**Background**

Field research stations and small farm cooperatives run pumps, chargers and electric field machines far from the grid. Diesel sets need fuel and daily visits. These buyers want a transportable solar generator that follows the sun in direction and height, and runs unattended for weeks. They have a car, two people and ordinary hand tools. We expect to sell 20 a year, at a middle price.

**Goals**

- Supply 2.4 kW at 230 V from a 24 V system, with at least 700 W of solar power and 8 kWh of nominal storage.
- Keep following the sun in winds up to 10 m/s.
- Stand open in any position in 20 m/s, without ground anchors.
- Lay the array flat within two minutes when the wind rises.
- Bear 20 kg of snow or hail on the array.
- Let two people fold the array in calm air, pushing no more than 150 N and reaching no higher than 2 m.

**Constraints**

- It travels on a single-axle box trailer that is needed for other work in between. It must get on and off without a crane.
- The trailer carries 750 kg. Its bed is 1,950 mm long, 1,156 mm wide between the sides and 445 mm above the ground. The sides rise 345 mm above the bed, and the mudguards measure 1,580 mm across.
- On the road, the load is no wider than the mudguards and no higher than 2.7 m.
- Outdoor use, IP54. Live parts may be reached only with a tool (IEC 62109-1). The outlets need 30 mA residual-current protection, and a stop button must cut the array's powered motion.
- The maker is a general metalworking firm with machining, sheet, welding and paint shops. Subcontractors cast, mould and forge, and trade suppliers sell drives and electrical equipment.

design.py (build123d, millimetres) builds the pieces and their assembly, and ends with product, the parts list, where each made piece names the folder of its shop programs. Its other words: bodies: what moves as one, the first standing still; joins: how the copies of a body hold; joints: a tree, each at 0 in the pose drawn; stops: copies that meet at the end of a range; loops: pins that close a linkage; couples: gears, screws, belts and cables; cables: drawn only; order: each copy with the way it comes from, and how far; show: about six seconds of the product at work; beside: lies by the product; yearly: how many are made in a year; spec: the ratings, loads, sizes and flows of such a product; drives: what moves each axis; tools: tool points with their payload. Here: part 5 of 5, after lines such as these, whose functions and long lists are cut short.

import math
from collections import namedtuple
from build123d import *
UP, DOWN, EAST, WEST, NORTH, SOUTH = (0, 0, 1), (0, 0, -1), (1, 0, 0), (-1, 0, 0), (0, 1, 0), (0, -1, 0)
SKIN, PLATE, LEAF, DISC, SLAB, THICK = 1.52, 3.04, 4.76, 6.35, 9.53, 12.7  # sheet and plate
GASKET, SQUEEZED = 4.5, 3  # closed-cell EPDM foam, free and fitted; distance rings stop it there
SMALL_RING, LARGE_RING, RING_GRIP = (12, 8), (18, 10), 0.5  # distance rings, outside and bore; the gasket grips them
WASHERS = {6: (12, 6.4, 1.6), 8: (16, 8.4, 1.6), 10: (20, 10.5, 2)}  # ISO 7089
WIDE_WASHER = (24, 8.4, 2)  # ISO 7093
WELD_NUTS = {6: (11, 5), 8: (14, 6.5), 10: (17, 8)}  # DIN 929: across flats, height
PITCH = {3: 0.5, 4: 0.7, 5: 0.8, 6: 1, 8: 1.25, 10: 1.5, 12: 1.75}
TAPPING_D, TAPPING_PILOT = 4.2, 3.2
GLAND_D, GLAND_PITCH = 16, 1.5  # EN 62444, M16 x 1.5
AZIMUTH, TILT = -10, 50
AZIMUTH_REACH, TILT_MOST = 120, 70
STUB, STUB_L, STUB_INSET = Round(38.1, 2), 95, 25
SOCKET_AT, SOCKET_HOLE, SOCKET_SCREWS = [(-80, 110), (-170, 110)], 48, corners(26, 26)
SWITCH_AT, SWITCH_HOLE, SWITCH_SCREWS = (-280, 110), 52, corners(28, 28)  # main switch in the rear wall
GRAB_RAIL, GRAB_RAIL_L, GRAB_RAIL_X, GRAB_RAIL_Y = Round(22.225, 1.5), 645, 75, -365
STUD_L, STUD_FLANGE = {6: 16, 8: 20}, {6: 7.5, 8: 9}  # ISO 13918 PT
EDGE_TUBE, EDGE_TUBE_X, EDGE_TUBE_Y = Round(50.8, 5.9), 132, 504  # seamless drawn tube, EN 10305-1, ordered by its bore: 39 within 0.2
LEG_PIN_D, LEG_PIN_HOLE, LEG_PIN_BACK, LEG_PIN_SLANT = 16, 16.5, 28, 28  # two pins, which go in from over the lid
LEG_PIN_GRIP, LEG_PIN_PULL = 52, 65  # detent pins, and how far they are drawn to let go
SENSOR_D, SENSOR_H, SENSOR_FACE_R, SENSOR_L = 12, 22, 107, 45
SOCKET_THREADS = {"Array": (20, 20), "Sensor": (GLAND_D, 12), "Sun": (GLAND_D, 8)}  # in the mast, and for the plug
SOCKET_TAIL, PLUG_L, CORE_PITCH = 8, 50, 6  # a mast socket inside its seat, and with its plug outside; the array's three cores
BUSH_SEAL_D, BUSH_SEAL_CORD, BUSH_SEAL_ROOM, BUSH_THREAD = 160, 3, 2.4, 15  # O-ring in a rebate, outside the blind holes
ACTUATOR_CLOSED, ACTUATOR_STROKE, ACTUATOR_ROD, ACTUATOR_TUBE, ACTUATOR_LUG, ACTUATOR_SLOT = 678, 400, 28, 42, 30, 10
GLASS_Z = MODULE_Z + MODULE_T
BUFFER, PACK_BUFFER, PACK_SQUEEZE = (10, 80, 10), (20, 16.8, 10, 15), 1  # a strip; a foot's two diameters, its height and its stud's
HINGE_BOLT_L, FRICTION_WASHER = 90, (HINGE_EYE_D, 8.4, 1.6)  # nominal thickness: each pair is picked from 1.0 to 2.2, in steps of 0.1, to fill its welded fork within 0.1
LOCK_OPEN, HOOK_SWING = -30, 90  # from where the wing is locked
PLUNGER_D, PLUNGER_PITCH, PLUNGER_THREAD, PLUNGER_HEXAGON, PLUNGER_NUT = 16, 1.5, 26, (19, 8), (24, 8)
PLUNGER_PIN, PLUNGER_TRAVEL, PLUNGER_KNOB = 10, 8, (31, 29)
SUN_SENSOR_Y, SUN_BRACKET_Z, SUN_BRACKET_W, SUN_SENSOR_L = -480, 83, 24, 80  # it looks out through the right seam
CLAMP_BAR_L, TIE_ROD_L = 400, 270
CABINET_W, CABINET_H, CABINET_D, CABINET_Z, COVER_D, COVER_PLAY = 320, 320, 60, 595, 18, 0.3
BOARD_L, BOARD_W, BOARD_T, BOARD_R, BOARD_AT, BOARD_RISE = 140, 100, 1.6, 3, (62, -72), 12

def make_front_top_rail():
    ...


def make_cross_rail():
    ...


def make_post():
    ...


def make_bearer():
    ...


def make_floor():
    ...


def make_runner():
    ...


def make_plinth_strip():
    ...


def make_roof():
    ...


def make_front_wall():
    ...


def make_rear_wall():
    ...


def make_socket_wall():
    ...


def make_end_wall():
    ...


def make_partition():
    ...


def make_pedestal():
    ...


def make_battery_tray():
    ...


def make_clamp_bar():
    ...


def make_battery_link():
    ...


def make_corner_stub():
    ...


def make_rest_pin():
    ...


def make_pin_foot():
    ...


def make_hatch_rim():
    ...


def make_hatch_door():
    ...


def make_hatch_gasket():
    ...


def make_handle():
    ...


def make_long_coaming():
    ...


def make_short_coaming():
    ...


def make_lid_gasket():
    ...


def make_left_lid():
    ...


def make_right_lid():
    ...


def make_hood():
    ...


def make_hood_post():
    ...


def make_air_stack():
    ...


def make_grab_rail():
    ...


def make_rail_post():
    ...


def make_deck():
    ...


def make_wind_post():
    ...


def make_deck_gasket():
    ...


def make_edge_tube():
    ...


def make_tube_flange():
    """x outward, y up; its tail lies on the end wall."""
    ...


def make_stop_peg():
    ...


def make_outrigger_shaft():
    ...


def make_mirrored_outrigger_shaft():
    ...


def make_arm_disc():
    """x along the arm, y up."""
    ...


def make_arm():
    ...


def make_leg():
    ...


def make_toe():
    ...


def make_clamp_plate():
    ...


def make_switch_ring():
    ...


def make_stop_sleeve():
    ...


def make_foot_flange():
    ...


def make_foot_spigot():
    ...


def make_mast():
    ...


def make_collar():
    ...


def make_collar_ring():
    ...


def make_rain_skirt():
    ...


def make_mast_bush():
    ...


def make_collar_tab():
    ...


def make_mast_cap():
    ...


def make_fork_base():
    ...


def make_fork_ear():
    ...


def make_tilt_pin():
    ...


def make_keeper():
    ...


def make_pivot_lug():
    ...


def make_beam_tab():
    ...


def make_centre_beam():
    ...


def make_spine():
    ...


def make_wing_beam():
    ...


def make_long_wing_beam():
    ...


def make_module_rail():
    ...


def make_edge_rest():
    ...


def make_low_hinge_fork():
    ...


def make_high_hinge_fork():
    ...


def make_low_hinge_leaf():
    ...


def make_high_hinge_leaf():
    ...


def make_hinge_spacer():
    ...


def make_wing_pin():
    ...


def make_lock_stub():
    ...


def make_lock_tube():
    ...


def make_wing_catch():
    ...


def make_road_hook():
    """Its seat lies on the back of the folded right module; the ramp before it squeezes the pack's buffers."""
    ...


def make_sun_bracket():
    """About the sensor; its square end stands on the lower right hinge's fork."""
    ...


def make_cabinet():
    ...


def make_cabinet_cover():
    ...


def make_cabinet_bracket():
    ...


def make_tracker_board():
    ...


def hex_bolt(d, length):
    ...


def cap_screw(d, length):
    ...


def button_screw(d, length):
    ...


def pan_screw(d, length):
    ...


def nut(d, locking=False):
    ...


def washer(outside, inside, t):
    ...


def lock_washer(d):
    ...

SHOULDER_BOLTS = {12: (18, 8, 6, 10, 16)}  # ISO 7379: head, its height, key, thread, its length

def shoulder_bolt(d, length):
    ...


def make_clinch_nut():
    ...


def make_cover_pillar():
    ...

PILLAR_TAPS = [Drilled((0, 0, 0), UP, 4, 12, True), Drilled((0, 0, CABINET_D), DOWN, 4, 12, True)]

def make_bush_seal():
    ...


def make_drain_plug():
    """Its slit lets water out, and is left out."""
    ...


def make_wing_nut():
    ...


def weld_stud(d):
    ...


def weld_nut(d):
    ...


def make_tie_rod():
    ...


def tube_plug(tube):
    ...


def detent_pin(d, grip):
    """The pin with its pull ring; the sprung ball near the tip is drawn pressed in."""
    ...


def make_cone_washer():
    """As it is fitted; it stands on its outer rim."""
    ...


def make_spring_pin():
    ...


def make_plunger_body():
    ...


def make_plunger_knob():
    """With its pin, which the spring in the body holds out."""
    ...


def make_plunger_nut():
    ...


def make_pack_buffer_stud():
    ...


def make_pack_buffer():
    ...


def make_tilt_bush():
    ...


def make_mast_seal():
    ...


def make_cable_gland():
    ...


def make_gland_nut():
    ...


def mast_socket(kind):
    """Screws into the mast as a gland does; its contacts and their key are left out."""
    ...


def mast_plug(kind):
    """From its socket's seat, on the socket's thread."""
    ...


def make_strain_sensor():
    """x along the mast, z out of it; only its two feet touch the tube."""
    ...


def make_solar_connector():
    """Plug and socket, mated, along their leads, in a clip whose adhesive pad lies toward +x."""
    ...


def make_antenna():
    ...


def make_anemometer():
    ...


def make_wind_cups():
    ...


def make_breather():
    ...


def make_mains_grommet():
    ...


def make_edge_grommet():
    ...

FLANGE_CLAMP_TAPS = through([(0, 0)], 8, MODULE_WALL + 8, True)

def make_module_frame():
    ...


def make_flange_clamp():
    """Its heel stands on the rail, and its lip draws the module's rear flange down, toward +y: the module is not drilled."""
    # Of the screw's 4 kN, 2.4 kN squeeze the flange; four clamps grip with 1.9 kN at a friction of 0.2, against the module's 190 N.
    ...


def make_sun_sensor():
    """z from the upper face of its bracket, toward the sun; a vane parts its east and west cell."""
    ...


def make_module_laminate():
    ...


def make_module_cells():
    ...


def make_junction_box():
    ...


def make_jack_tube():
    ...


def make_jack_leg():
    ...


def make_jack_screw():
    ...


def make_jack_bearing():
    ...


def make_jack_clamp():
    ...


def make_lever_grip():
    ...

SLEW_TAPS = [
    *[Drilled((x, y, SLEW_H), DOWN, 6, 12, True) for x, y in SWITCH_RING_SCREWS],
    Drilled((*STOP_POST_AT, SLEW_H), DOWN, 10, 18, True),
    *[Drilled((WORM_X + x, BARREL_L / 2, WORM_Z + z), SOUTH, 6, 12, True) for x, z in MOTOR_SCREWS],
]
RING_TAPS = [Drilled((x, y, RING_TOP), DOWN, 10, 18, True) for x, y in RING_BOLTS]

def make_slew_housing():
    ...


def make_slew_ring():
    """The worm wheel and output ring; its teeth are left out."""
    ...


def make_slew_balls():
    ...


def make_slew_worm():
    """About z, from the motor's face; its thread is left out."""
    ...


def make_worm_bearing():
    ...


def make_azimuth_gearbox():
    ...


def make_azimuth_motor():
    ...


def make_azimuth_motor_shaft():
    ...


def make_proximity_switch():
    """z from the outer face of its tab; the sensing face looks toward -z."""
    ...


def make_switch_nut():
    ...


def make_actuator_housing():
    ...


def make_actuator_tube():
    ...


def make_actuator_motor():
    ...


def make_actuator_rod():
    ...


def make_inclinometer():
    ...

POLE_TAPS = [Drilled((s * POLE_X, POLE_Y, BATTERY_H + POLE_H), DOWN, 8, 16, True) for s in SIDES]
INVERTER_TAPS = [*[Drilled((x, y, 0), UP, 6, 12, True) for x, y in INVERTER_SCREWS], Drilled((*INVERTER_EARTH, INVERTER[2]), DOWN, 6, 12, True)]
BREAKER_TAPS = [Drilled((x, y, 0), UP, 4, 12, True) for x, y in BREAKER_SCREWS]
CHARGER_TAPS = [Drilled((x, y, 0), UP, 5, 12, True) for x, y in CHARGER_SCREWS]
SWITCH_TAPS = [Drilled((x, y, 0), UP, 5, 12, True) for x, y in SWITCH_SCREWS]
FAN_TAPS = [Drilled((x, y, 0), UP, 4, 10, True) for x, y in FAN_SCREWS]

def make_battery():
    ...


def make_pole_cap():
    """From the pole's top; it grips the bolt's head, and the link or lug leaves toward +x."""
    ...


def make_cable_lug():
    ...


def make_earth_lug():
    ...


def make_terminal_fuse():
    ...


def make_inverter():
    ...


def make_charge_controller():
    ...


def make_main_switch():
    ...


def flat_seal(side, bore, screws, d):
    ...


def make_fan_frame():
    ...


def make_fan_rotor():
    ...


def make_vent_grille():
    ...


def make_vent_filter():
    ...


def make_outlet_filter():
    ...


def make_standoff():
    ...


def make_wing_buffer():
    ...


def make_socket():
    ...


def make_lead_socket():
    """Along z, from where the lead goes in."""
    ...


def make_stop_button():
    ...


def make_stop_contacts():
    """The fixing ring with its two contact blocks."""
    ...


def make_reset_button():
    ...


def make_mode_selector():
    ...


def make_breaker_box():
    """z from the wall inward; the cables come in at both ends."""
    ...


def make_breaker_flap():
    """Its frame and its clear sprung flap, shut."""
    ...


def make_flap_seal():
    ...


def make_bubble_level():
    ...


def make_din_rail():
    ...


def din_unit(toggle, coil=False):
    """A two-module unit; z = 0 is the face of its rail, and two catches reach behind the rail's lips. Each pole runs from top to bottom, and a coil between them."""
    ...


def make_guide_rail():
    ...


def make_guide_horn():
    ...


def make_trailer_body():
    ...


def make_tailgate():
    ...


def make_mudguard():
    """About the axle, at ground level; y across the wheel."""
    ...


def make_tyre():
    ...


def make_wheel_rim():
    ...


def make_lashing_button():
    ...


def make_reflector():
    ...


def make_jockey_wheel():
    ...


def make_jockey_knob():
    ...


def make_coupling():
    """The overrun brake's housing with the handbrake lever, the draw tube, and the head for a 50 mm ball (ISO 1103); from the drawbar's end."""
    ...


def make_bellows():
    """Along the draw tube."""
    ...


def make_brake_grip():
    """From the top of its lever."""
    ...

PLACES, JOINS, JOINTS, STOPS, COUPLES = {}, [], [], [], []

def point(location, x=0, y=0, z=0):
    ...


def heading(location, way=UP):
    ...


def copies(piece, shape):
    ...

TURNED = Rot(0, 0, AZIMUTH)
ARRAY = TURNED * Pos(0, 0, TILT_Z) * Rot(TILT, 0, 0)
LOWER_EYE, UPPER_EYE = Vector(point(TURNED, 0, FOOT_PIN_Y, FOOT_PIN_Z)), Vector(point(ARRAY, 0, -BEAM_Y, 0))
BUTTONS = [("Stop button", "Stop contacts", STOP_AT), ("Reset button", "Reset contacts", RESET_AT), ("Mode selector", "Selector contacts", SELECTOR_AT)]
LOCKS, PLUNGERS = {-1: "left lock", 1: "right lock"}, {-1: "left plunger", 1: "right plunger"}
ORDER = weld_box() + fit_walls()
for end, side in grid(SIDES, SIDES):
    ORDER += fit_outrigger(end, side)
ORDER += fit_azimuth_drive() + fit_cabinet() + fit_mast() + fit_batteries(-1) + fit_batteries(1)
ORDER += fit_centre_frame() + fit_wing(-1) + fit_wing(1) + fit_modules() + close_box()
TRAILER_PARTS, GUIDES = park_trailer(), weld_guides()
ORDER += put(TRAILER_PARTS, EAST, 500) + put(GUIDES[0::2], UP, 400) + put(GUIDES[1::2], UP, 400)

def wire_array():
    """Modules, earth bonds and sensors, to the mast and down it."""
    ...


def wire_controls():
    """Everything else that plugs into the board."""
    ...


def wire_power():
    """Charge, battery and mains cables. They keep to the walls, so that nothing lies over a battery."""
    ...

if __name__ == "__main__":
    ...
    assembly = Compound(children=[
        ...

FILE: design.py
        *copies("Front top rail", make_front_top_rail()),  # Front top rail
        *copies("Cross rail", make_cross_rail()),  # Cross rail
        *copies("Post", make_post()),  # Post
        *copies("Pedestal", make_pedestal()),  # Pedestal
        *copies("Bearer", make_bearer()),  # Bearer
        *copies("M8 weld nut", weld_nut(8)),  # M8 weld nut
        *copies("Battery tray", make_battery_tray()),  # Battery tray
        *copies("Partition", make_partition()),  # Partition
        *copies("Floor", make_floor()),  # Floor
        *copies("Runner", make_runner()),  # Runner
        *copies("Plinth strip", make_plinth_strip()),  # Plinth strip
        *copies("Roof", make_roof()),  # Roof
        *copies("Front wall", make_front_wall()),  # Front wall
        *copies("Rear wall", make_rear_wall()),  # Rear wall
        *copies("Socket wall", make_socket_wall()),  # Socket wall
        *copies("End wall", make_end_wall()),  # End wall
        *copies("Long coaming", make_long_coaming()),  # Long coaming
        *copies("M6 weld stud", weld_stud(6)),  # M6 weld stud
        *copies("Short coaming", make_short_coaming()),  # Short coaming
        *copies("Edge tube", make_edge_tube()),  # Edge tube
        *copies("Tube flange", make_tube_flange()),  # Tube flange
        *copies("Stop peg", make_stop_peg()),  # Stop peg
        *copies("Corner stub", make_corner_stub()),  # Corner stub
        *copies("Rest pin", make_rest_pin()),  # Rest pin
        *copies("M8 weld stud", weld_stud(8)),  # M8 weld stud
        *copies("Pin foot", make_pin_foot()),  # Pin foot
        *copies("Clinch nut", make_clinch_nut()),  # Clinch nut
        *copies("Handle", make_handle()),  # Handle
        *copies("Edge grommet", make_edge_grommet()),  # Edge grommet
        *copies("Mains grommet", make_mains_grommet()),  # Mains grommet
        *copies("Edge tube plug", tube_plug(EDGE_TUBE)),  # Edge tube plug
        *copies("Corner stub plug", tube_plug(STUB)),  # Corner stub plug
        *copies("Fan frame", make_fan_frame()),  # Fan frame
        *copies("Fan rotor", make_fan_rotor()),  # Fan rotor
        *copies("M4 x 10 button screw", button_screw(4, 10)),  # M4 x 10 button screw
        *copies("Vent grille", make_vent_grille()),  # Vent grille
        *copies("Vent filter", make_vent_filter()),  # Vent filter
        *copies("Tapping screw", pan_screw(TAPPING_D, 9.5)),  # Tapping screw
        *copies("Drain plug", make_drain_plug()),  # Drain plug
        *copies("Inverter", make_inverter()),  # Inverter
        *copies("Sealing washer", washer(*WASHERS[6])),  # Sealing washer
        *copies("M6 x 12 button screw", button_screw(6, 12)),  # M6 x 12 button screw
        *copies("Main switch", make_main_switch()),  # Main switch
        *copies("Switch seal", flat_seal(72, SWITCH_HOLE - 2, SWITCH_SCREWS, 5)),  # Switch seal
        *copies("M5 x 10 button screw", button_screw(5, 10)),  # M5 x 10 button screw
        *copies("Charge controller", make_charge_controller()),  # Charge controller
        *copies("Socket", make_socket()),  # Socket
        *copies("Socket seal", flat_seal(66, SOCKET_HOLE - 2, SOCKET_SCREWS, TAPPING_D)),  # Socket seal
        *copies("Long tapping screw", pan_screw(TAPPING_D, 13)),  # Long tapping screw
        *copies("Stop button", make_stop_button()),  # Stop button
        *copies("Stop contacts", make_stop_contacts()),  # Stop contacts
        *copies("Reset button", make_reset_button()),  # Reset button
        *copies("Reset contacts", make_stop_contacts()),  # Reset contacts
        *copies("Mode selector", make_mode_selector()),  # Mode selector
        *copies("Selector contacts", make_stop_contacts()),  # Selector contacts
        *copies("Breaker box", make_breaker_box()),  # Breaker box
        *copies("Breaker flap", make_breaker_flap()),  # Breaker flap
        *copies("Flap seal", make_flap_seal()),  # Flap seal
        *copies("M4 x 16 button screw", button_screw(4, 16)),  # M4 x 16 button screw
        *copies("Cable gland", make_cable_gland()),  # Cable gland
        *copies("Gland nut", make_gland_nut()),  # Gland nut
        *copies("Earth lug", make_earth_lug()),  # Earth lug
        *copies("M6 lock washer", lock_washer(6)),  # M6 lock washer
        *copies("M6 x 20 bolt", hex_bolt(6, 20)),  # M6 x 20 bolt
        *copies("M6 x 25 bolt", hex_bolt(6, 25)),  # M6 x 25 bolt
        *copies("M6 nut", nut(6)),  # M6 nut
        *copies("Wing nut", make_wing_nut()),  # Wing nut
        *copies("Lead socket", make_lead_socket()),  # Lead socket
        *copies("Outrigger shaft", make_outrigger_shaft()),  # Outrigger shaft
        *copies("Mirrored outrigger shaft", make_mirrored_outrigger_shaft()),  # Mirrored outrigger shaft
        *copies("Arm disc", make_arm_disc()),  # Arm disc
        *copies("Arm", make_arm()),  # Arm
        *copies("Leg", make_leg()),  # Leg
        *copies("Toe", make_toe()),  # Toe
        *copies("Clamp plate", make_clamp_plate()),  # Clamp plate
        *copies("Jack tube", make_jack_tube()),  # Jack tube
        *copies("Jack clamp", make_jack_clamp()),  # Jack clamp
        *copies("Lever grip", make_lever_grip()),  # Lever grip
        *copies("Jack bearing", make_jack_bearing()),  # Jack bearing
        *copies("Jack leg", make_jack_leg()),  # Jack leg
        *copies("Jack screw", make_jack_screw()),  # Jack screw
        *copies("M10 x 16 bolt", hex_bolt(10, 16)),  # M10 x 16 bolt
        *copies("Outrigger pin", detent_pin(LEG_PIN_D, LEG_PIN_GRIP)),  # Outrigger pin
        *copies("M6 x 10 bolt", hex_bolt(6, 10)),  # M6 x 10 bolt
        *copies("Slew housing", make_slew_housing()),  # Slew housing
        *copies("Slew ring", make_slew_ring()),  # Slew ring
        *copies("Slew balls", make_slew_balls()),  # Slew balls
        *copies("Slew worm", make_slew_worm()),  # Slew worm
        *copies("Worm bearing", make_worm_bearing()),  # Worm bearing
        *copies("Azimuth gearbox", make_azimuth_gearbox()),  # Azimuth gearbox
        *copies("Azimuth motor", make_azimuth_motor()),  # Azimuth motor
        *copies("Azimuth motor shaft", make_azimuth_motor_shaft()),  # Azimuth motor shaft
        *copies("M6 x 16 cap screw", cap_screw(6, 16)),  # M6 x 16 cap screw
        *copies("M10 x 25 bolt", hex_bolt(10, 25)),  # M10 x 25 bolt
        *copies("Switch ring", make_switch_ring()),  # Switch ring
        *copies("Proximity switch", make_proximity_switch()),  # Proximity switch
        *copies("Switch nut", make_switch_nut()),  # Switch nut
        *copies("M6 x 12 cap screw", cap_screw(6, 12)),  # M6 x 12 cap screw
        *copies("Stop sleeve", make_stop_sleeve()),  # Stop sleeve
        *copies("M10 x 40 cap screw", cap_screw(10, 40)),  # M10 x 40 cap screw
        *copies("Foot flange", make_foot_flange()),  # Foot flange
        *copies("Foot spigot", make_foot_spigot()),  # Foot spigot
        *copies("M10 x 25 cap screw", cap_screw(10, 25)),  # M10 x 25 cap screw
        *copies("Cabinet", make_cabinet()),  # Cabinet
        *copies("Standoff", make_standoff()),  # Standoff
        *copies("Cabinet bracket", make_cabinet_bracket()),  # Cabinet bracket
        *copies("M5 x 12 button screw", button_screw(5, 12)),  # M5 x 12 button screw
        *copies("M5 x 16 button screw", button_screw(5, 16)),  # M5 x 16 button screw
        *copies("M5 lock nut", nut(5, locking=True)),  # M5 lock nut
        *copies("M6 x 12 bolt", hex_bolt(6, 12)),  # M6 x 12 bolt
        *copies("Cover pillar", make_cover_pillar()),  # Cover pillar
        *copies("Mounting rail", make_din_rail()),  # Mounting rail
        *copies("Array breaker", din_unit(True)),  # Array breaker
        *copies("Charge breaker", din_unit(True)),  # Charge breaker
        *copies("Output breaker", din_unit(True)),  # Output breaker
        *copies("Control breaker", din_unit(True)),  # Control breaker
        *copies("Contactor", din_unit(False, coil=True)),  # Contactor
        *copies("Modem", din_unit(False)),  # Modem
        *copies("Tracker board", make_tracker_board()),  # Tracker board
        *copies("M3 x 6 screw", pan_screw(3, 6)),  # M3 x 6 screw
        *copies("Cabinet cover", make_cabinet_cover()),  # Cabinet cover
        *copies("M8 x 16 bolt", hex_bolt(8, 16)),  # M8 x 16 bolt
        *copies("Deck", make_deck()),  # Deck
        *copies("Bubble level", make_bubble_level()),  # Bubble level
        *copies("Wind post", make_wind_post()),  # Wind post
        *copies("Anemometer", make_anemometer()),  # Anemometer
        *copies("Wind cups", make_wind_cups()),  # Wind cups
        *copies("Antenna", make_antenna()),  # Antenna
        *copies("Mast bush", make_mast_bush()),  # Mast bush
        *copies("Bush seal", make_bush_seal()),  # Bush seal
        *copies("M6 x 16 button screw", button_screw(6, 16)),  # M6 x 16 button screw
        *copies("Large distance ring", washer(*LARGE_RING, SQUEEZED)),  # Large distance ring
        *copies("Deck gasket", make_deck_gasket()),  # Deck gasket

        *copies("Collar", make_collar()),  # Collar
        *copies("Collar ring", make_collar_ring()),  # Collar ring
        *copies("Rain skirt", make_rain_skirt()),  # Rain skirt
        *copies("Collar tab", make_collar_tab()),  # Collar tab
        *copies("M10 weld nut", weld_nut(10)),  # M10 weld nut
        *copies("Mast", make_mast()),  # Mast
        *copies("Mast cap", make_mast_cap()),  # Mast cap
        *copies("Mast seal", make_mast_seal()),  # Mast seal
        *copies("Strain sensor", make_strain_sensor()),  # Strain sensor
        *copies("Array socket", mast_socket("Array")),  # Array socket
        *copies("Array plug", mast_plug("Array")),  # Array plug
        *copies("Sensor socket", mast_socket("Sensor")),  # Sensor socket
        *copies("Sensor plug", mast_plug("Sensor")),  # Sensor plug
        *copies("Sun socket", mast_socket("Sun")),  # Sun socket
        *copies("Sun plug", mast_plug("Sun")),  # Sun plug
        *copies("M10 x 20 bolt", hex_bolt(10, 20)),  # M10 x 20 bolt
        *copies("M10 x 16 cap screw", cap_screw(10, 16)),  # M10 x 16 cap screw
        *copies("Wide washer", washer(*WIDE_WASHER)),  # Wide washer
        *copies("M8 lock nut", nut(8, locking=True)),  # M8 lock nut
        *copies("Fork base", make_fork_base()),  # Fork base
        *copies("Fork ear", make_fork_ear()),  # Fork ear
        *copies("Tilt bush", make_tilt_bush()),  # Tilt bush
        *copies("Tie rod", make_tie_rod()),  # Tie rod
        *copies("Battery", make_battery()),  # Battery
        *copies("Clamp bar", make_clamp_bar()),  # Clamp bar
        *copies("Battery link", make_battery_link()),  # Battery link
        *copies("Cable lug", make_cable_lug()),  # Cable lug
        *copies("Terminal fuse", make_terminal_fuse()),  # Terminal fuse
        *copies("M8 lock washer", lock_washer(8)),  # M8 lock washer
        *copies("Pole cap", make_pole_cap()),  # Pole cap
        *copies("Left lid", make_left_lid()),  # Left lid
        *copies("Breather", make_breather()),  # Breather
        *copies("Small distance ring", washer(*SMALL_RING, SQUEEZED)),  # Small distance ring
        *copies("Lid gasket", make_lid_gasket()),  # Lid gasket
        *copies("Right lid", make_right_lid()),  # Right lid
        *copies("Air stack", make_air_stack()),  # Air stack
        *copies("Hood post", make_hood_post()),  # Hood post
        *copies("Hood", make_hood()),  # Hood
        *copies("Outlet filter", make_outlet_filter()),  # Outlet filter
        *copies("Rail post", make_rail_post()),  # Rail post
        *copies("Grab rail", make_grab_rail()),  # Grab rail
        *copies("Grab rail plug", tube_plug(GRAB_RAIL)),  # Grab rail plug
        *copies("Hatch door", make_hatch_door()),  # Hatch door
        *copies("Hatch rim", make_hatch_rim()),  # Hatch rim
        *copies("Hatch gasket", make_hatch_gasket()),  # Hatch gasket
        *copies("Centre beam", make_centre_beam()),  # Centre beam
        *copies("Spine", make_spine()),  # Spine
        *copies("Pivot lug", make_pivot_lug()),  # Pivot lug
        *copies("Beam tab", make_beam_tab()),  # Beam tab
        *copies("Module rail", make_module_rail()),  # Module rail
        *copies("Edge rest", make_edge_rest()),  # Edge rest
        *copies("Low hinge fork", make_low_hinge_fork()),  # Low hinge fork
        *copies("High hinge fork", make_high_hinge_fork()),  # High hinge fork
        *copies("Sun bracket", make_sun_bracket()),  # Sun bracket
        *copies("Sun sensor", make_sun_sensor()),  # Sun sensor
        *copies("Inclinometer", make_inclinometer()),  # Inclinometer
        *copies("M3 x 8 screw", pan_screw(3, 8)),  # M3 x 8 screw
        *copies("Tilt pin", make_tilt_pin()),  # Tilt pin
        *copies("Keeper", make_keeper()),  # Keeper
        *copies("Actuator housing", make_actuator_housing()),  # Actuator housing
        *copies("Actuator tube", make_actuator_tube()),  # Actuator tube
        *copies("Actuator motor", make_actuator_motor()),  # Actuator motor
        *copies("Actuator rod", make_actuator_rod()),  # Actuator rod
        *copies("Actuator bolt", shoulder_bolt(12, ACTUATOR_LUG)),  # Actuator bolt
        *copies("M10 washer", washer(*WASHERS[10])),  # M10 washer
        *copies("M10 lock nut", nut(10, locking=True)),  # M10 lock nut
        *copies("Wing beam", make_wing_beam()),  # Wing beam
        *copies("Long wing beam", make_long_wing_beam()),  # Long wing beam
        *copies("M6 weld nut", weld_nut(6)),  # M6 weld nut
        *copies("Pack buffer stud", make_pack_buffer_stud()),  # Pack buffer stud
        *copies("Pack buffer", make_pack_buffer()),  # Pack buffer
        *copies("Low hinge leaf", make_low_hinge_leaf()),  # Low hinge leaf
        *copies("Hinge spacer", make_hinge_spacer()),  # Hinge spacer
        *copies("Wing pin", make_wing_pin()),  # Wing pin
        *copies("Friction washer", washer(*FRICTION_WASHER)),  # Friction washer
        *copies("Cone washer", make_cone_washer()),  # Cone washer
        *copies("Hinge bolt", cap_screw(8, HINGE_BOLT_L)),  # Hinge bolt
        *copies("M8 washer", washer(*WASHERS[8])),  # M8 washer
        *copies("Road hook", make_road_hook()),  # Road hook
        *copies("Wing catch", make_wing_catch()),  # Wing catch
        *copies("Lock stub", make_lock_stub()),  # Lock stub
        *copies("Lock tube", make_lock_tube()),  # Lock tube
        *copies("Spring pin", make_spring_pin()),  # Spring pin
        *copies("Plunger body", make_plunger_body()),  # Plunger body
        *copies("Plunger knob", make_plunger_knob()),  # Plunger knob
        *copies("Plunger nut", make_plunger_nut()),  # Plunger nut
        *copies("M6 washer", washer(*WASHERS[6])),  # M6 washer
        *copies("M6 lock nut", nut(6, locking=True)),  # M6 lock nut
        *copies("High hinge leaf", make_high_hinge_leaf()),  # High hinge leaf
        *copies("Module frame", make_module_frame()),  # Module frame
        *copies("Module laminate", make_module_laminate()),  # Module laminate
        *copies("Module cells", make_module_cells()),  # Module cells
        *copies("Junction box", make_junction_box()),  # Junction box
        *copies("Flange clamp", make_flange_clamp()),  # Flange clamp
        *copies("Solar connector", make_solar_connector()),  # Solar connector
        *copies("M8 x 12 cap screw", cap_screw(8, 12)),  # M8 x 12 cap screw
        *copies("Wing buffer", make_wing_buffer()),  # Wing buffer
        *copies("Trailer body", make_trailer_body()),  # Trailer body
        *copies("Tailgate", make_tailgate()),  # Tailgate
        *copies("Mudguard", make_mudguard()),  # Mudguard
        *copies("Tyre", make_tyre()),  # Tyre
        *copies("Wheel rim", make_wheel_rim()),  # Wheel rim
        *copies("Lashing button", make_lashing_button()),  # Lashing button
        *copies("Reflector", make_reflector()),  # Reflector
        *copies("Jockey wheel", make_jockey_wheel()),  # Jockey wheel
        *copies("Jockey knob", make_jockey_knob()),  # Jockey knob
        *copies("Coupling", make_coupling()),  # Coupling
        *copies("Bellows", make_bellows()),  # Bellows
        *copies("Brake grip", make_brake_grip()),  # Brake grip
        *copies("Guide rail", make_guide_rail()),  # Guide rail
        *copies("Guide horn", make_guide_horn()),  # Guide horn
    ])

S235, S355, STEEL, ALUMINIUM = "mild steel S235", "structural steel S355", "steel C45", "aluminium 6063-T6"
BOX_GREY, LID_GREY, DARK_GREY, SILVER, GALVANISED = "#9a9898 paint", "#6c6c70 paint", "#38383c paint", "#c4c2c4 paint", "#c0cacc paint"
MODULE = "solar module 260 W, 60 cells, 1644 x 992 x 36, 31 V 8.5 A, with three bypass diodes"
JACK = "trailer jack 48 mm with clamp, lead screw Tr18 x 4, 300 mm travel, 5 kN"
SLEWING_DRIVE = "slewing drive 5 inch, self-locking worm gearbox 37:1, 640 N m driving, 9200 N m holding, 5000 N m overturning"
GEAR_MOTOR = "planetary gear motor 24 V 40 W, 552:1, 44 N m at 5.4 rpm, with Hall encoder"
LINEAR_ACTUATOR = "linear actuator 24 V 100 W, 6000 N, 5 mm/s, stroke 400, self-locking, with end switches, hand drive and plug-in cable, IP65"
BOX_TRAILER = "single-axle box trailer 900 kg with overrun brake, bed 1950 x 1200, galvanised, tyres 155/70 R13 C"
MAIN_SWITCH = "battery main switch 48 V 300 A with a fused way of 50 A before it and one of 15 A behind it, IP66"
SOCKET = "panel socket CEE 7/3 with flap and seal, 230 V 16 A, IP54"
FAN_UNIT, FILTER_GRILLE, STOP_BUTTON = "fan 24 V 4 W, 120 x 120 x 25", "louvred filter grille 150 x 150, IP54", "latching mushroom stop button, 22 mm, one NC and one NO contact, 10 A"
RESET_BUTTON, MODE_SELECTOR = "flush push button, 22 mm, one NO contact, IP66", "selector switch, 22 mm, three stayed positions, two NO contacts, IP66"
BREAKER_HOUSING = "panel housing for a two-module breaker, with rail, seal and clear sprung flap, IP65"
CUP_ANEMOMETER = "three-cup anemometer, 1 to 50 m/s, reed contact, M16 x 1.5 stem, IP65"
CONNECTOR_RATINGS = {"Array": "two poles and a leading earth, touch-safe, 600 V DC 25 A", "Sensor": "M12, four poles, 60 V 4 A", "Sun": "M8, three poles, 60 V 3 A"}
INDEX_PLUNGER, RUBBER_FOOT = "index plunger M16x1.5, pin 10, travel 8, with rest position", "rubber foot with stud 20 x 10, M6 x 15, 17 kg"
STEM_THREAD = (True, GLAND_D, GLAND_PITCH, 0)


def made(material, finish, *names):
    return {name: {"folder": name.lower().replace(" ", "_"), "material": material, "finish": finish} for name in names}


def bought(name, material, finish, grams, taps=(), threads=()):
    tapped = [thread(False, hole.d, PITCH[hole.d], hole.at, Vector(hole.at) + Vector(hole.along) * hole.depth) for hole in taps]
    return {"bought": name, "material": material, "finish": finish, "grams": grams, **({"threads": [*tapped, *threads]} if taps or threads else {})}


def thread(male, d, pitch, first, last):
    return {"male": male, "d": d, "pitch": pitch, "from": list(first), "to": list(last)}


def along_z(male, d, pitch, first, last):
    return [thread(male, d, pitch, (0, 0, first), (0, 0, last))]


def shoulder(d, length, grams):
    *_, m, tail = SHOULDER_BOLTS[d]
    return bought(f"stainless shoulder bolt {d} x {length}, M{m}, A4-80", "stainless steel 316", "stainless steel", grams, threads=along_z(True, m, PITCH[m], -length, -length - tail))


BODIES = {"box": []}
for piece, placed in PLACES.items():
    for number, (body, _) in enumerate(placed, 1):
        BODIES.setdefault(body, []).append(f"{piece}-{number}")

product = {
    "name": "Transportable sun-tracking solar generator",
    "yearly": 20,
    "pieces": {
        **made(S235, BOX_GREY, "Long rail", "Front top rail", "Cross rail", "Post", "Bearer", "Pedestal", "Battery tray", "Partition", "Floor", "Roof", "Front wall",
               "Rear wall", "Socket wall", "End wall", "Long coaming", "Short coaming", "Rest pin", "Pin foot", "Hatch door", "Deck", "Clamp bar", "Cabinet",
               "Cabinet cover", "Cabinet bracket", "Wind post", "Runner", "Plinth strip"),
        **made(S235, GALVANISED, "Guide rail", "Guide horn"),
        **made(S235, SILVER, "Corner stub", "Handle", "Hatch rim", "Grab rail", "Rail post"),
        **made(S235, LID_GREY, "Left lid", "Right lid", "Air stack", "Hood post", "Hood"),
        **made(S235, "zinc steel", "Switch ring"),
        **made(STEEL, "zinc steel", "Stop sleeve"),
        **made(S355, SILVER, "Edge tube"),
        **made("alloy steel 42CrMo4", SILVER, "Outrigger shaft", "Mirrored outrigger shaft"),
        **made(S355, BOX_GREY, "Tube flange", "Stop peg", "Arm disc", "Arm", "Leg", "Toe", "Clamp plate"),
        **made(S355, LID_GREY, "Collar", "Collar ring", "Rain skirt", "Collar tab"),
        **made(S355, DARK_GREY, "Foot flange", "Foot spigot", "Mast", "Mast cap", "Fork base", "Fork ear", "Centre beam", "Spine", "Pivot lug", "Beam tab",
               "Module rail", "Wing beam", "Low hinge fork", "High hinge fork", "Low hinge leaf", "High hinge leaf", "Hinge spacer", "Road hook", "Sun bracket",
               "Long wing beam", "Edge rest", "Wing pin", "Wing catch", "Lock stub", "Lock tube"),
        **made("stainless steel 304", "stainless steel", "Tilt pin", "Keeper"),
        **made("acetal (POM)", "black plastic", "Mast bush"),
        **made("foam", "black rubber", "Hatch gasket", "Lid gasket", "Deck gasket"),
        **made("copper", "black paint", "Battery link"),
        **made("FR4", "green", "Tracker board"),
        "M5 lock nut": {"bought": "ISO7040 M5"},
        "M6 lock nut": {"bought": "ISO7040 M6"},
        "M8 lock nut": {"bought": "ISO7040 M8"},
        "M10 lock nut": {"bought": "ISO7040 M10"},
        "M6 x 10 bolt": {"bought": "ISO4017 M6x10"},
        "M6 x 12 bolt": {"bought": "ISO4017 M6x12"},
        "M6 x 20 bolt": {"bought": "ISO4017 M6x20"},
        "M6 x 25 bolt": {"bought": "ISO4017 M6x25"},
        "M8 x 16 bolt": {"bought": "ISO4017 M8x16"},
        "M10 x 16 bolt": {"bought": "ISO4017 M10x16"},
        "M10 x 20 bolt": {"bought": "ISO4017 M10x20"},
        "M10 x 25 bolt": {"bought": "ISO4017 M10x25"},
        "M6 nut": {"bought": "ISO4032 M6"},
        "M6 x 12 cap screw": {"bought": "ISO4762 M6x12", "finish": "zinc steel"},
        "M6 x 16 cap screw": {"bought": "ISO4762 M6x16", "finish": "zinc steel"},
        "M8 x 12 cap screw": {"bought": "ISO4762 M8x12", "finish": "zinc steel"},
        "Hinge bolt": {"bought": f"ISO4762 M8x{HINGE_BOLT_L}", "finish": "zinc steel"},
        "M10 x 16 cap screw": {"bought": "ISO4762 M10x16", "finish": "zinc steel"},
        "M10 x 25 cap screw": {"bought": "ISO4762 M10x25", "finish": "zinc steel"},
        "M10 x 40 cap screw": {"bought": "ISO4762 M10x40", "finish": "zinc steel"},
        "M3 x 6 screw": {"bought": "ISO7045 M3x6"},
        "M3 x 8 screw": {"bought": "ISO7045 M3x8"},
        "M4 x 10 button screw": {"bought": "ISO7380 M4x10", "finish": "zinc steel"},
        "M4 x 16 button screw": {"bought": "ISO7380 M4x16", "finish": "zinc steel"},
        "M5 x 10 button screw": {"bought": "ISO7380 M5x10", "finish": "zinc steel"},
        "M5 x 12 button screw": {"bought": "ISO7380 M5x12", "finish": "zinc steel"},
        "M5 x 16 button screw": {"bought": "ISO7380 M5x16", "finish": "zinc steel"},
        "M6 x 12 button screw": {"bought": "ISO7380 M6x12", "finish": "zinc steel"},
        "M6 x 16 button screw": {"bought": "ISO7380 M6x16", "finish": "zinc steel"},
        "Tapping screw": {"bought": "TAPPING 4.2x9.5"},
        "Long tapping screw": {"bought": "TAPPING 4.2x13"},
        "Clinch nut": {"bought": "CLINCH M5"},
        "M6 washer": {"bought": "ISO7089 M6"},
        "M8 washer": {"bought": "ISO7089 M8"},
        "M10 washer": {"bought": "ISO7089 M10"},
        "Sealing washer": {"bought": "NYLON M6"},
        "Bush seal": {"bought": f"ORING {BUSH_SEAL_D}x{BUSH_SEAL_CORD}"},
        "Wing nut": {"bought": "DIN315 M6"},
        "Plunger nut": {"bought": f"ISO4035 M{PLUNGER_D}x{PLUNGER_PITCH}"},
        "Plunger body": bought(INDEX_PLUNGER, S235, "zinc steel", 38, threads=along_z(True, PLUNGER_D, PLUNGER_PITCH, -1, -PLUNGER_THREAD)),
        "Plunger knob": bought(INDEX_PLUNGER, STEEL, "black", 38),
        "Spring pin": bought("slotted spring pin ISO 8752 5 x 20, heavy duty, 17.54 kN", "stainless spring steel 301", "stainless steel", 1.8),
        "Friction washer": bought("bronze thrust washer 8.4 x 20 x 1.6, dry, thickness picked from a shim set at assembly", "phosphor bronze", "bronze", 3.6),
        "Cone washer": bought("conical spring washer M8, DIN 6796, 8.4 x 18 x 2, 2.6 high when free, zinc flake", "spring steel", "zinc steel", 3),
        "Pack buffer stud": bought(RUBBER_FOOT, S235, "zinc steel", 5.8, threads=along_z(True, 6, 1, 0, PACK_BUFFER[3])),
        "Pack buffer": bought(RUBBER_FOOT, "rubber", "black rubber", 2.7),
        "Tie rod": {"bought": f"ROD M8x{TIE_ROD_L}"},
        "Standoff": {"bought": f"STANDOFF M3x{BOARD_RISE}"},
        "Wing buffer": bought("self-adhesive buffer strip 10 x 10, 80 long, 60 Shore A", "rubber EPDM", "white rubber", 9),
        "M6 weld stud": bought("weld stud M6 x 16, ISO 13918 PT, steel 4.8, copper plated", S235, "steel", 4, threads=along_z(True, 6, 1, 2, STUD_L[6])),
        "M8 weld stud": bought("weld stud M8 x 20, ISO 13918 PT, steel 4.8, copper plated", S235, "steel", 8, threads=along_z(True, 8, 1.25, 2, STUD_L[8])),
        **{f"M{d} weld nut": bought(f"hexagon weld nut M{d}, DIN 929, plain steel", S235, "steel", grams, threads=along_z(False, d, PITCH[d], 0, WELD_NUTS[d][1])) for d, grams in ((6, 3), (8, 6), (10, 10))},
        "Wide washer": bought("wide washer 8.4 x 24 x 2, ISO 7093", S235, "zinc steel", 6),
        "Small distance ring": bought("distance ring 8 x 12 x 3, stainless", "stainless steel 304", "stainless steel", 1.5),
        "Large distance ring": bought("distance ring 10 x 18 x 3, stainless", "stainless steel 304", "stainless steel", 4),
        "Actuator bolt": shoulder(12, ACTUATOR_LUG, 50),
        "Cover pillar": bought(f"hexagon pillar M4 x {CABINET_D}, tapped at both ends", S235, "zinc steel", 17, PILLAR_TAPS),
        "Drain plug": bought("slit drain grommet for an 8 mm hole, IP54", "rubber EPDM", "black rubber", 1),
        "Outrigger pin": bought("detent pin 16 x 52 with ring, quenched and tempered alloy steel, zinc flake, 240 kN double shear", "alloy steel 42CrMo4", "zinc steel", 125),
        "Edge tube plug": bought("ribbed plug for round tube 50.8 x 5.9", "TPE", "grey plastic", 12),
        "Corner stub plug": bought("ribbed plug for round tube 38 x 2", "TPE", "grey plastic", 8),
        "Grab rail plug": bought("ribbed plug for round tube 22 x 1.5", "TPE", "grey plastic", 3),
        "Edge grommet": bought("grommet strip for 1.5 mm sheet, 590 long", "rubber EPDM", "black rubber", 12),
        "Mains grommet": bought("open cable grommet, bore 15, for a 20 mm hole in 1.5 mm sheet", "rubber EPDM", "black rubber", 1.9),
        "Cable gland": bought("cable gland M16 x 1.5 for 5 to 10 mm, IP68", "PA6", "black plastic", 8, threads=along_z(*STEM_THREAD, -8)),
        "Gland nut": bought("gland lock nut M16 x 1.5", "PA6", "black plastic", 2, threads=along_z(False, GLAND_D, GLAND_PITCH, 0, 5)),
        "Breather": bought("breather plug M16 x 1.5", "aluminium 6061-T6", "aluminium", 40, threads=along_z(*STEM_THREAD, -8)),
        **{f"{kind} socket": bought(f"keyed panel socket, {CONNECTOR_RATINGS[kind]}, M{stem} x 1.5 stem, IP67", "PA6", "black plastic", grams,
                                    threads=along_z(True, stem, GLAND_PITCH, 0, -SOCKET_TAIL) + along_z(True, nose, 1, 17, 6))
           for (kind, (stem, nose)), grams in zip(SOCKET_THREADS.items(), (25, 12, 9))},
        **{f"{kind} plug": bought(f"keyed cable plug, {CONNECTOR_RATINGS[kind]}, IP67", "PA6", "black plastic", grams, threads=along_z(False, nose, 1, 7, 17))
           for (kind, (_, nose)), grams in zip(SOCKET_THREADS.items(), (35, 15, 8))},
        "Strain sensor": bought("bolt-on strain sensor for steel tube, 500 microstrain, temperature compensated, 5 V, 0.5 to 4.5 V out, IP67", "stainless steel 304", "stainless steel", 120),
        "Solar connector": bought("solar connector MC4, plug and socket, 1000 V 30 A, IP68, in a self-adhesive clip", "PC", "black plastic", 22),
        "Anemometer": bought(CUP_ANEMOMETER, "aluminium 6061-T6", "black paint", 90, threads=along_z(*STEM_THREAD, -12)),
        "Wind cups": bought(CUP_ANEMOMETER, "PC", "black plastic", 14),
        "Antenna": bought("puck antenna for mobile network and GNSS, M16 x 1.5 stud with seal, IP67", "ASA", "black plastic", 60, threads=along_z(*STEM_THREAD, -12)),
        "Sun sensor": bought("two-cell sun sensor, M12 x 1, 5 V, 0.5 to 4.5 V out, IP67", "PBT-GF30", "black plastic", 20, threads=along_z(True, SENSOR_D, 1, -15, SUN_SENSOR_L - 25)),
        "Flange clamp": bought("hidden end clamp for a module's rear flange, M8, with stainless earthing teeth", ALUMINIUM, "aluminium", 22, FLANGE_CLAMP_TAPS),
        "Tilt bush": bought("flanged sintered bush 25 x 32 x 20, flange 39 x 3.5", "sintered bronze", "bronze", 50),
        "Mast seal": bought("V-ring seal V-90A, NBR", "rubber NBR", "black rubber", 14),
        "Bubble level": bought("circular bubble level 40 mm", "acrylic", "#b8d860 plastic", 12),
        "Module frame": bought(MODULE, ALUMINIUM, "#e8e8ec paint", 2400),
        "Module laminate": bought(MODULE, "glass", "#dce0e8 plastic", 15500),
        "Module cells": bought(MODULE, "glass", "#1e4478 plastic", 800),
        "Junction box": bought(MODULE, "PC", "black plastic", 300),
        "Jack tube": bought(JACK, S235, "zinc steel", 1300),
        "Jack clamp": bought(JACK, S235, "zinc steel", 900),
        "Lever grip": bought(JACK, "PP", "#3464b0 plastic", 15),
        "Jack bearing": bought(JACK, "bearing steel 100Cr6", "steel", 25),
        "Jack leg": bought(JACK, S235, "zinc steel", 1700),
        "Jack screw": bought(JACK, STEEL, "zinc steel", 900),
        "Slew housing": bought(SLEWING_DRIVE, "ductile iron", DARK_GREY, 11500, SLEW_TAPS),
        "Slew ring": bought(SLEWING_DRIVE, "alloy steel 42CrMo4", "steel", 5000, RING_TAPS),
        "Slew balls": bought(SLEWING_DRIVE, "bearing steel 100Cr6", "steel", 130),
        "Slew worm": bought(SLEWING_DRIVE, "case-hardening steel 16MnCr5", "steel", 950),
        "Worm bearing": bought(SLEWING_DRIVE, "bearing steel 100Cr6", "steel", 125),
        "Azimuth gearbox": bought(GEAR_MOTOR, STEEL, "steel", 1400),
        "Azimuth motor": bought(GEAR_MOTOR, STEEL, "black paint", 1100),
        "Azimuth motor shaft": bought(GEAR_MOTOR, STEEL, "steel", 50),
        "Proximity switch": bought("inductive proximity switch M12 x 1, 4 mm, PNP, 10 to 30 V", "brass C360", "nickel", 25, threads=along_z(True, SENSOR_D, 1, -17, 20)),
        "Switch nut": bought("thin nut M12 x 1", "brass C360", "nickel", 4, threads=along_z(False, SENSOR_D, 1, 0, 4)),
        "Actuator housing": bought(LINEAR_ACTUATOR, "aluminium A380", "#8c8880 paint", 1400),
        "Actuator tube": bought(LINEAR_ACTUATOR, ALUMINIUM, DARK_GREY, 1300),
        "Actuator motor": bought(LINEAR_ACTUATOR, STEEL, "#484448 paint", 900),
        "Actuator rod": bought(LINEAR_ACTUATOR, "stainless steel 304", "stainless steel", 1900),
        "Inclinometer": bought("inclinometer, one axis, 90 degrees, 5 V, 0.5 to 4.5 V out, IP67", "PBT-GF30", "black plastic", 70),
        "Battery": bought("gel battery 12 V 200 Ah, 522 x 240 x 220, M8 terminals", "ABS", "#585c60 plastic", 57500, POLE_TAPS),
        "Cable lug": bought("cable lug 35 mm2, M8, with insulating sleeve", "copper", "black plastic", 25),
        "Pole cap": bought("insulating cap for an M8 battery terminal", "TPE", "black plastic", 9),
        "Earth lug": bought("tubular earth lug 4 mm2, M6", "copper", "tin", 3),
        "M6 lock washer": bought("spring lock washer M6, DIN 127 B, 6.1 x 11.8 x 1.6", "spring steel", "zinc steel", 1),
        "M8 lock washer": bought("spring lock washer M8, DIN 127 B, 8.1 x 14.8 x 2", "spring steel", "zinc steel", 2),
        "Terminal fuse": bought("battery terminal fuse 100 A 58 V in its holder", "PBT-GF30", "red plastic", 110),
        "Inverter": bought("sine inverter 24 V to 230 V, 2400 W, with low-voltage cut-off, covered output terminals and neutral linked to earth", ALUMINIUM, "#2c5c9c paint", 9000, INVERTER_TAPS),
        "Charge controller": bought("MPPT charge controller 150 V, 24 V 35 A", ALUMINIUM, "#2c5c9c paint", 1300, CHARGER_TAPS),
        "Main switch": bought(MAIN_SWITCH, "PA6-GF30", "red plastic", 380, SWITCH_TAPS),
        "Switch seal": bought(MAIN_SWITCH, "rubber EPDM", "black rubber", 5),
        "Fan frame": bought(FAN_UNIT, "PBT-GF30", "black plastic", 100, FAN_TAPS),
        "Fan rotor": bought(FAN_UNIT, "PBT-GF30", "black plastic", 60),
        "Vent grille": bought(FILTER_GRILLE, "ABS", "#e4e4e4 plastic", 60),
        "Vent filter": bought(FILTER_GRILLE, "foam", "white", 5),
        "Outlet filter": bought("filter foam disc 150 x 15", "foam", "black", 8),
        "Socket": bought(SOCKET, "PA6", "#2c5c9c plastic", 70),
        "Socket seal": bought(SOCKET, "rubber EPDM", "black rubber", 4),
        "Lead socket": bought("trailing socket CEE 7/3 with flap, 230 V 16 A, IP54", "PA6", "black plastic", 120),
        **{head: bought(unit, "PA6", finish, 35, threads=along_z(True, 22, 1.5, -0.5, -13))
           for (head, *_), unit, finish in zip(BUTTONS, (STOP_BUTTON, RESET_BUTTON, MODE_SELECTOR), ("red plastic", "#2c5c9c plastic", "black plastic"))},
        **{contacts: bought(unit, "PA6", "black plastic", 35, threads=along_z(False, 22, 1.5, -SKIN, -13)) for (_, contacts, _), unit in zip(BUTTONS, (STOP_BUTTON, RESET_BUTTON, MODE_SELECTOR))},
        "Breaker box": bought(BREAKER_HOUSING, "PC V0", "#d8d8d4 plastic", 130, BREAKER_TAPS),
        "Breaker flap": bought(BREAKER_HOUSING, "PC", "clear", 35),
        "Flap seal": bought(BREAKER_HOUSING, "rubber EPDM", "black rubber", 6),
        "Mounting rail": bought("top-hat rail 35 x 7.5, EN 60715, 260 long", "galvanised steel DX51D", "zinc steel", 85),
        "Array breaker": bought("DC circuit breaker, two poles, 250 V 16 A", "PA6", "#d8d8d4 plastic", 240),
        "Charge breaker": bought("DC circuit breaker, two poles, 60 V 40 A", "PA6", "#d8d8d4 plastic", 240),
        "Output breaker": bought("residual-current breaker with overload trip, 230 V 13 A, 30 mA", "PA6", "#d8d8d4 plastic", 220),
        "Control breaker": bought("DC circuit breaker, two poles, 60 V 10 A", "PA6", "#d8d8d4 plastic", 240),
        "Contactor": bought("installation contactor, two NO poles, coil 24 V 4 W, 25 A", "PA6", "#d8d8d4 plastic", 230),
        "Modem": bought("mobile modem with GNSS receiver for top-hat rail, 24 V 2 W, TTL serial", "PC", "#585c60 plastic", 110),
        "Trailer body": bought(BOX_TRAILER, "galvanised steel DX51D", GALVANISED, 103000),
        "Tailgate": bought(BOX_TRAILER, "galvanised steel DX51D", GALVANISED, 5000),
        "Mudguard": bought(BOX_TRAILER, "galvanised steel DX51D", GALVANISED, 1800),
        "Tyre": bought(BOX_TRAILER, "rubber", "#262422 rubber", 6000),
        "Wheel rim": bought(BOX_TRAILER, S235, "#d4d4d8 paint", 5500),
        "Lashing button": bought(BOX_TRAILER, "PA6", "black plastic", 5),
        "Reflector": bought(BOX_TRAILER, "acrylic", "#a02028 plastic", 70),
        "Jockey wheel": bought(BOX_TRAILER, "rubber", "#262422 rubber", 1200),
        "Jockey knob": bought(BOX_TRAILER, "PP", "#e05038 plastic", 30),
        "Coupling": bought(BOX_TRAILER, S235, "zinc steel", 7000),
        "Bellows": bought(BOX_TRAILER, "rubber", "black rubber", 120),
        "Brake grip": bought(BOX_TRAILER, "PP", "black plastic", 60),
    },
    "bodies": BODIES,
    # Every screw in a tapped hole goes in with medium thread-locker; the mast's gland and sockets, the anemometer and the tapping screws in the walls go in with sealant.
    "joins": JOINS,
    "joints": JOINTS,
    "stops": STOPS,
    "couples": COUPLES,
    "loops": [{"between": ["actuator rod", "array"], "at": list(UPPER_EYE), "axis": heading(TURNED, EAST)}],
    "drives": [
        # Neither has a brake: the worm and the actuator's screw lock themselves
        # 44 N m x 37 at 40%; 5.4 rpm / 37. It tracks up to 14 m/s, where a slanting wind asks 500 N m; in more wind it only holds, 1020 N m at 20 m/s
        {"joint": "azimuth", "by": ["Azimuth gearbox-1", "Azimuth motor shaft-1"], "rated": 640, "peak": 900, "speed": 0.9, "brake": True},
        # 6000 N on its least lever, 146 mm; 5 mm/s on its greatest
        {"joint": "tilt", "by": ["Actuator housing-1", "Actuator rod-1"], "rated": 850, "peak": 1100, "speed": 0.7, "brake": True},
    ],
    "tools": [{"on": "Module frame-1", "at": point(ARRAY, z=GLASS_Z), "payload_kg": 20}],  # snow or hail that lies on the array
    # Array rail: three modules in series, 92 V 8.5 A, on 4 mm2 leads with MC4 connectors, through the mast's array socket to the array breaker and the charge controller.
    # Both poles and the array's earth share that one keyed plug, whose earth makes first and breaks last.
    # Battery rail: 24 V, two strings with a 100 A fuse each; 35 mm2 to the main switch and the inverter (110 A); charged with 35 A on 10 mm2 through the charge breaker and the 50 A way.
    # Control rail: 24 V 10 A from the main switch's 15 A way through the control breaker to the board. The board makes the 5 V 1 A rail for its chips, the encoder and three analogue sensors.
    # Motor rail: the control rail through the contactor's right pole. Its coil (0.17 A, transistor Q13) is fed through the stop button's NC contact, and has a pole of the latching relay K1 in each lead.
    # The stop button cuts both motors, and its NO contact trips K1; they stay off until the reset button sets K1 again. K1 keeps its state without power, so that after a dip,
    # a watchdog reset or a cycle of the main switch the controller pulls the contactor in by itself. It reads the motor rail, and clears its bridges when that drops.
    # Tilt motor: bridge Q1 to Q6, 4.2 A and 8 A at the peak, on the pale 2 x 2.5 mm2 cable. Azimuth motor: bridge Q7 to Q12, 2.3 A and 4 A, 2 x 1.5 mm2. Both gears lock themselves.
    # Encoder, inclinometer, sun sensor, strain sensor, anemometer, home and limit switches, modem, fan (transistor Q14) and the panel of three buttons each have their own keyed plug
    # and grey cable. On the board the five sensors' plugs have 2, 3, 4, 5 and 6 ways, and are of a smaller series than those that carry 24 V.
    # The selector chooses track, flat (storm and road) or fold (70 degrees, granted only in less than 8 m/s). Place and time come from the modem's GNSS, and the box's heading from one sweep of the sun sensor.
    # At 70 degrees a wind of 25 m/s would tip the generator. Its first guard is the strain sensor: 14 m/s on the array bends the mast there with 470 N m, 85 microstrain beyond what
    # its weight gives. The second is the anemometer, set to 10 m/s: it stands low and at times in the mast's wake, so that is 12 to 17 m/s at the array.
    # Either lays the array flat, which takes 80 s. So do a restart of the controller, a battery under 23 V, a sensor out of its range, and an hour without a pulse from the cups.
    # Mains rail: 230 V 10 A from the inverter through the residual-current breaker under its flap to two sockets and the pale lead of three cores.
    # Up to the breaker it runs along the rear bottom rail, and through a grommet of its own in each partition.
    # Earth: 4 mm2 from the earth bolt to the sockets, the cabinet and the inverter, whose neutral is linked to it; from the cabinet up the mast to the centre frame and both wings.
    # The lead's green and yellow core has the earth bolt's fourth lug.
    # The flange clamps' teeth bite through the modules' anodising and the rails' paint.
    # The cables are tied to the frames every 300 mm; the ties are left out
    "cables": wire_array() + wire_controls() + wire_power(),
    "order": ORDER,
    "beside": TRAILER_PARTS + GUIDES,
    "show": [
        {"move": {"azimuth": 80, "tilt": 18, "cups": 720}, "seconds": 1.3},
        {"move": {"azimuth": 10, "tilt": -22, "cups": 1440}, "seconds": 1.3},
        {"move": {"azimuth": -65, "tilt": 18, "cups": 2160}, "seconds": 1.3},
        {"move": {"azimuth": -AZIMUTH, "tilt": TILT_MOST - TILT, "cups": 2880}, "seconds": 0.8},
        {"move": {"left plunger": PLUNGER_TRAVEL}, "seconds": 0.1},
        {"move": {"left lock": LOCK_OPEN}, "seconds": 0.2},
        {"move": {"left wing": 180}, "seconds": 0.8},
        {"move": {"right plunger": PLUNGER_TRAVEL}, "seconds": 0.1},
        {"move": {"right lock": LOCK_OPEN}, "seconds": 0.2},
        {"move": {"right wing": 180}, "seconds": 0.8},
        {"move": {"left lock": HOOK_SWING}, "seconds": 0.4},
        {"move": {name: 0 for name in PLUNGERS.values()}, "seconds": 0.1},
        {"move": {"azimuth": 90 - AZIMUTH, "tilt": -TILT}, "seconds": 1.3},
    ],
    # The mass is an estimate, for the generator without its trailer.
    # A wind of 20 m/s presses on each module with 480 N.
    "spec": {"grams": 590000, "volts": 24, "watts": 2400, "ip": 54,
             "loads": [{"on": f"Module frame-{n}", "newtons": 480, "way": heading(ARRAY, DOWN)} for n in (1, 2, 3)]},
}
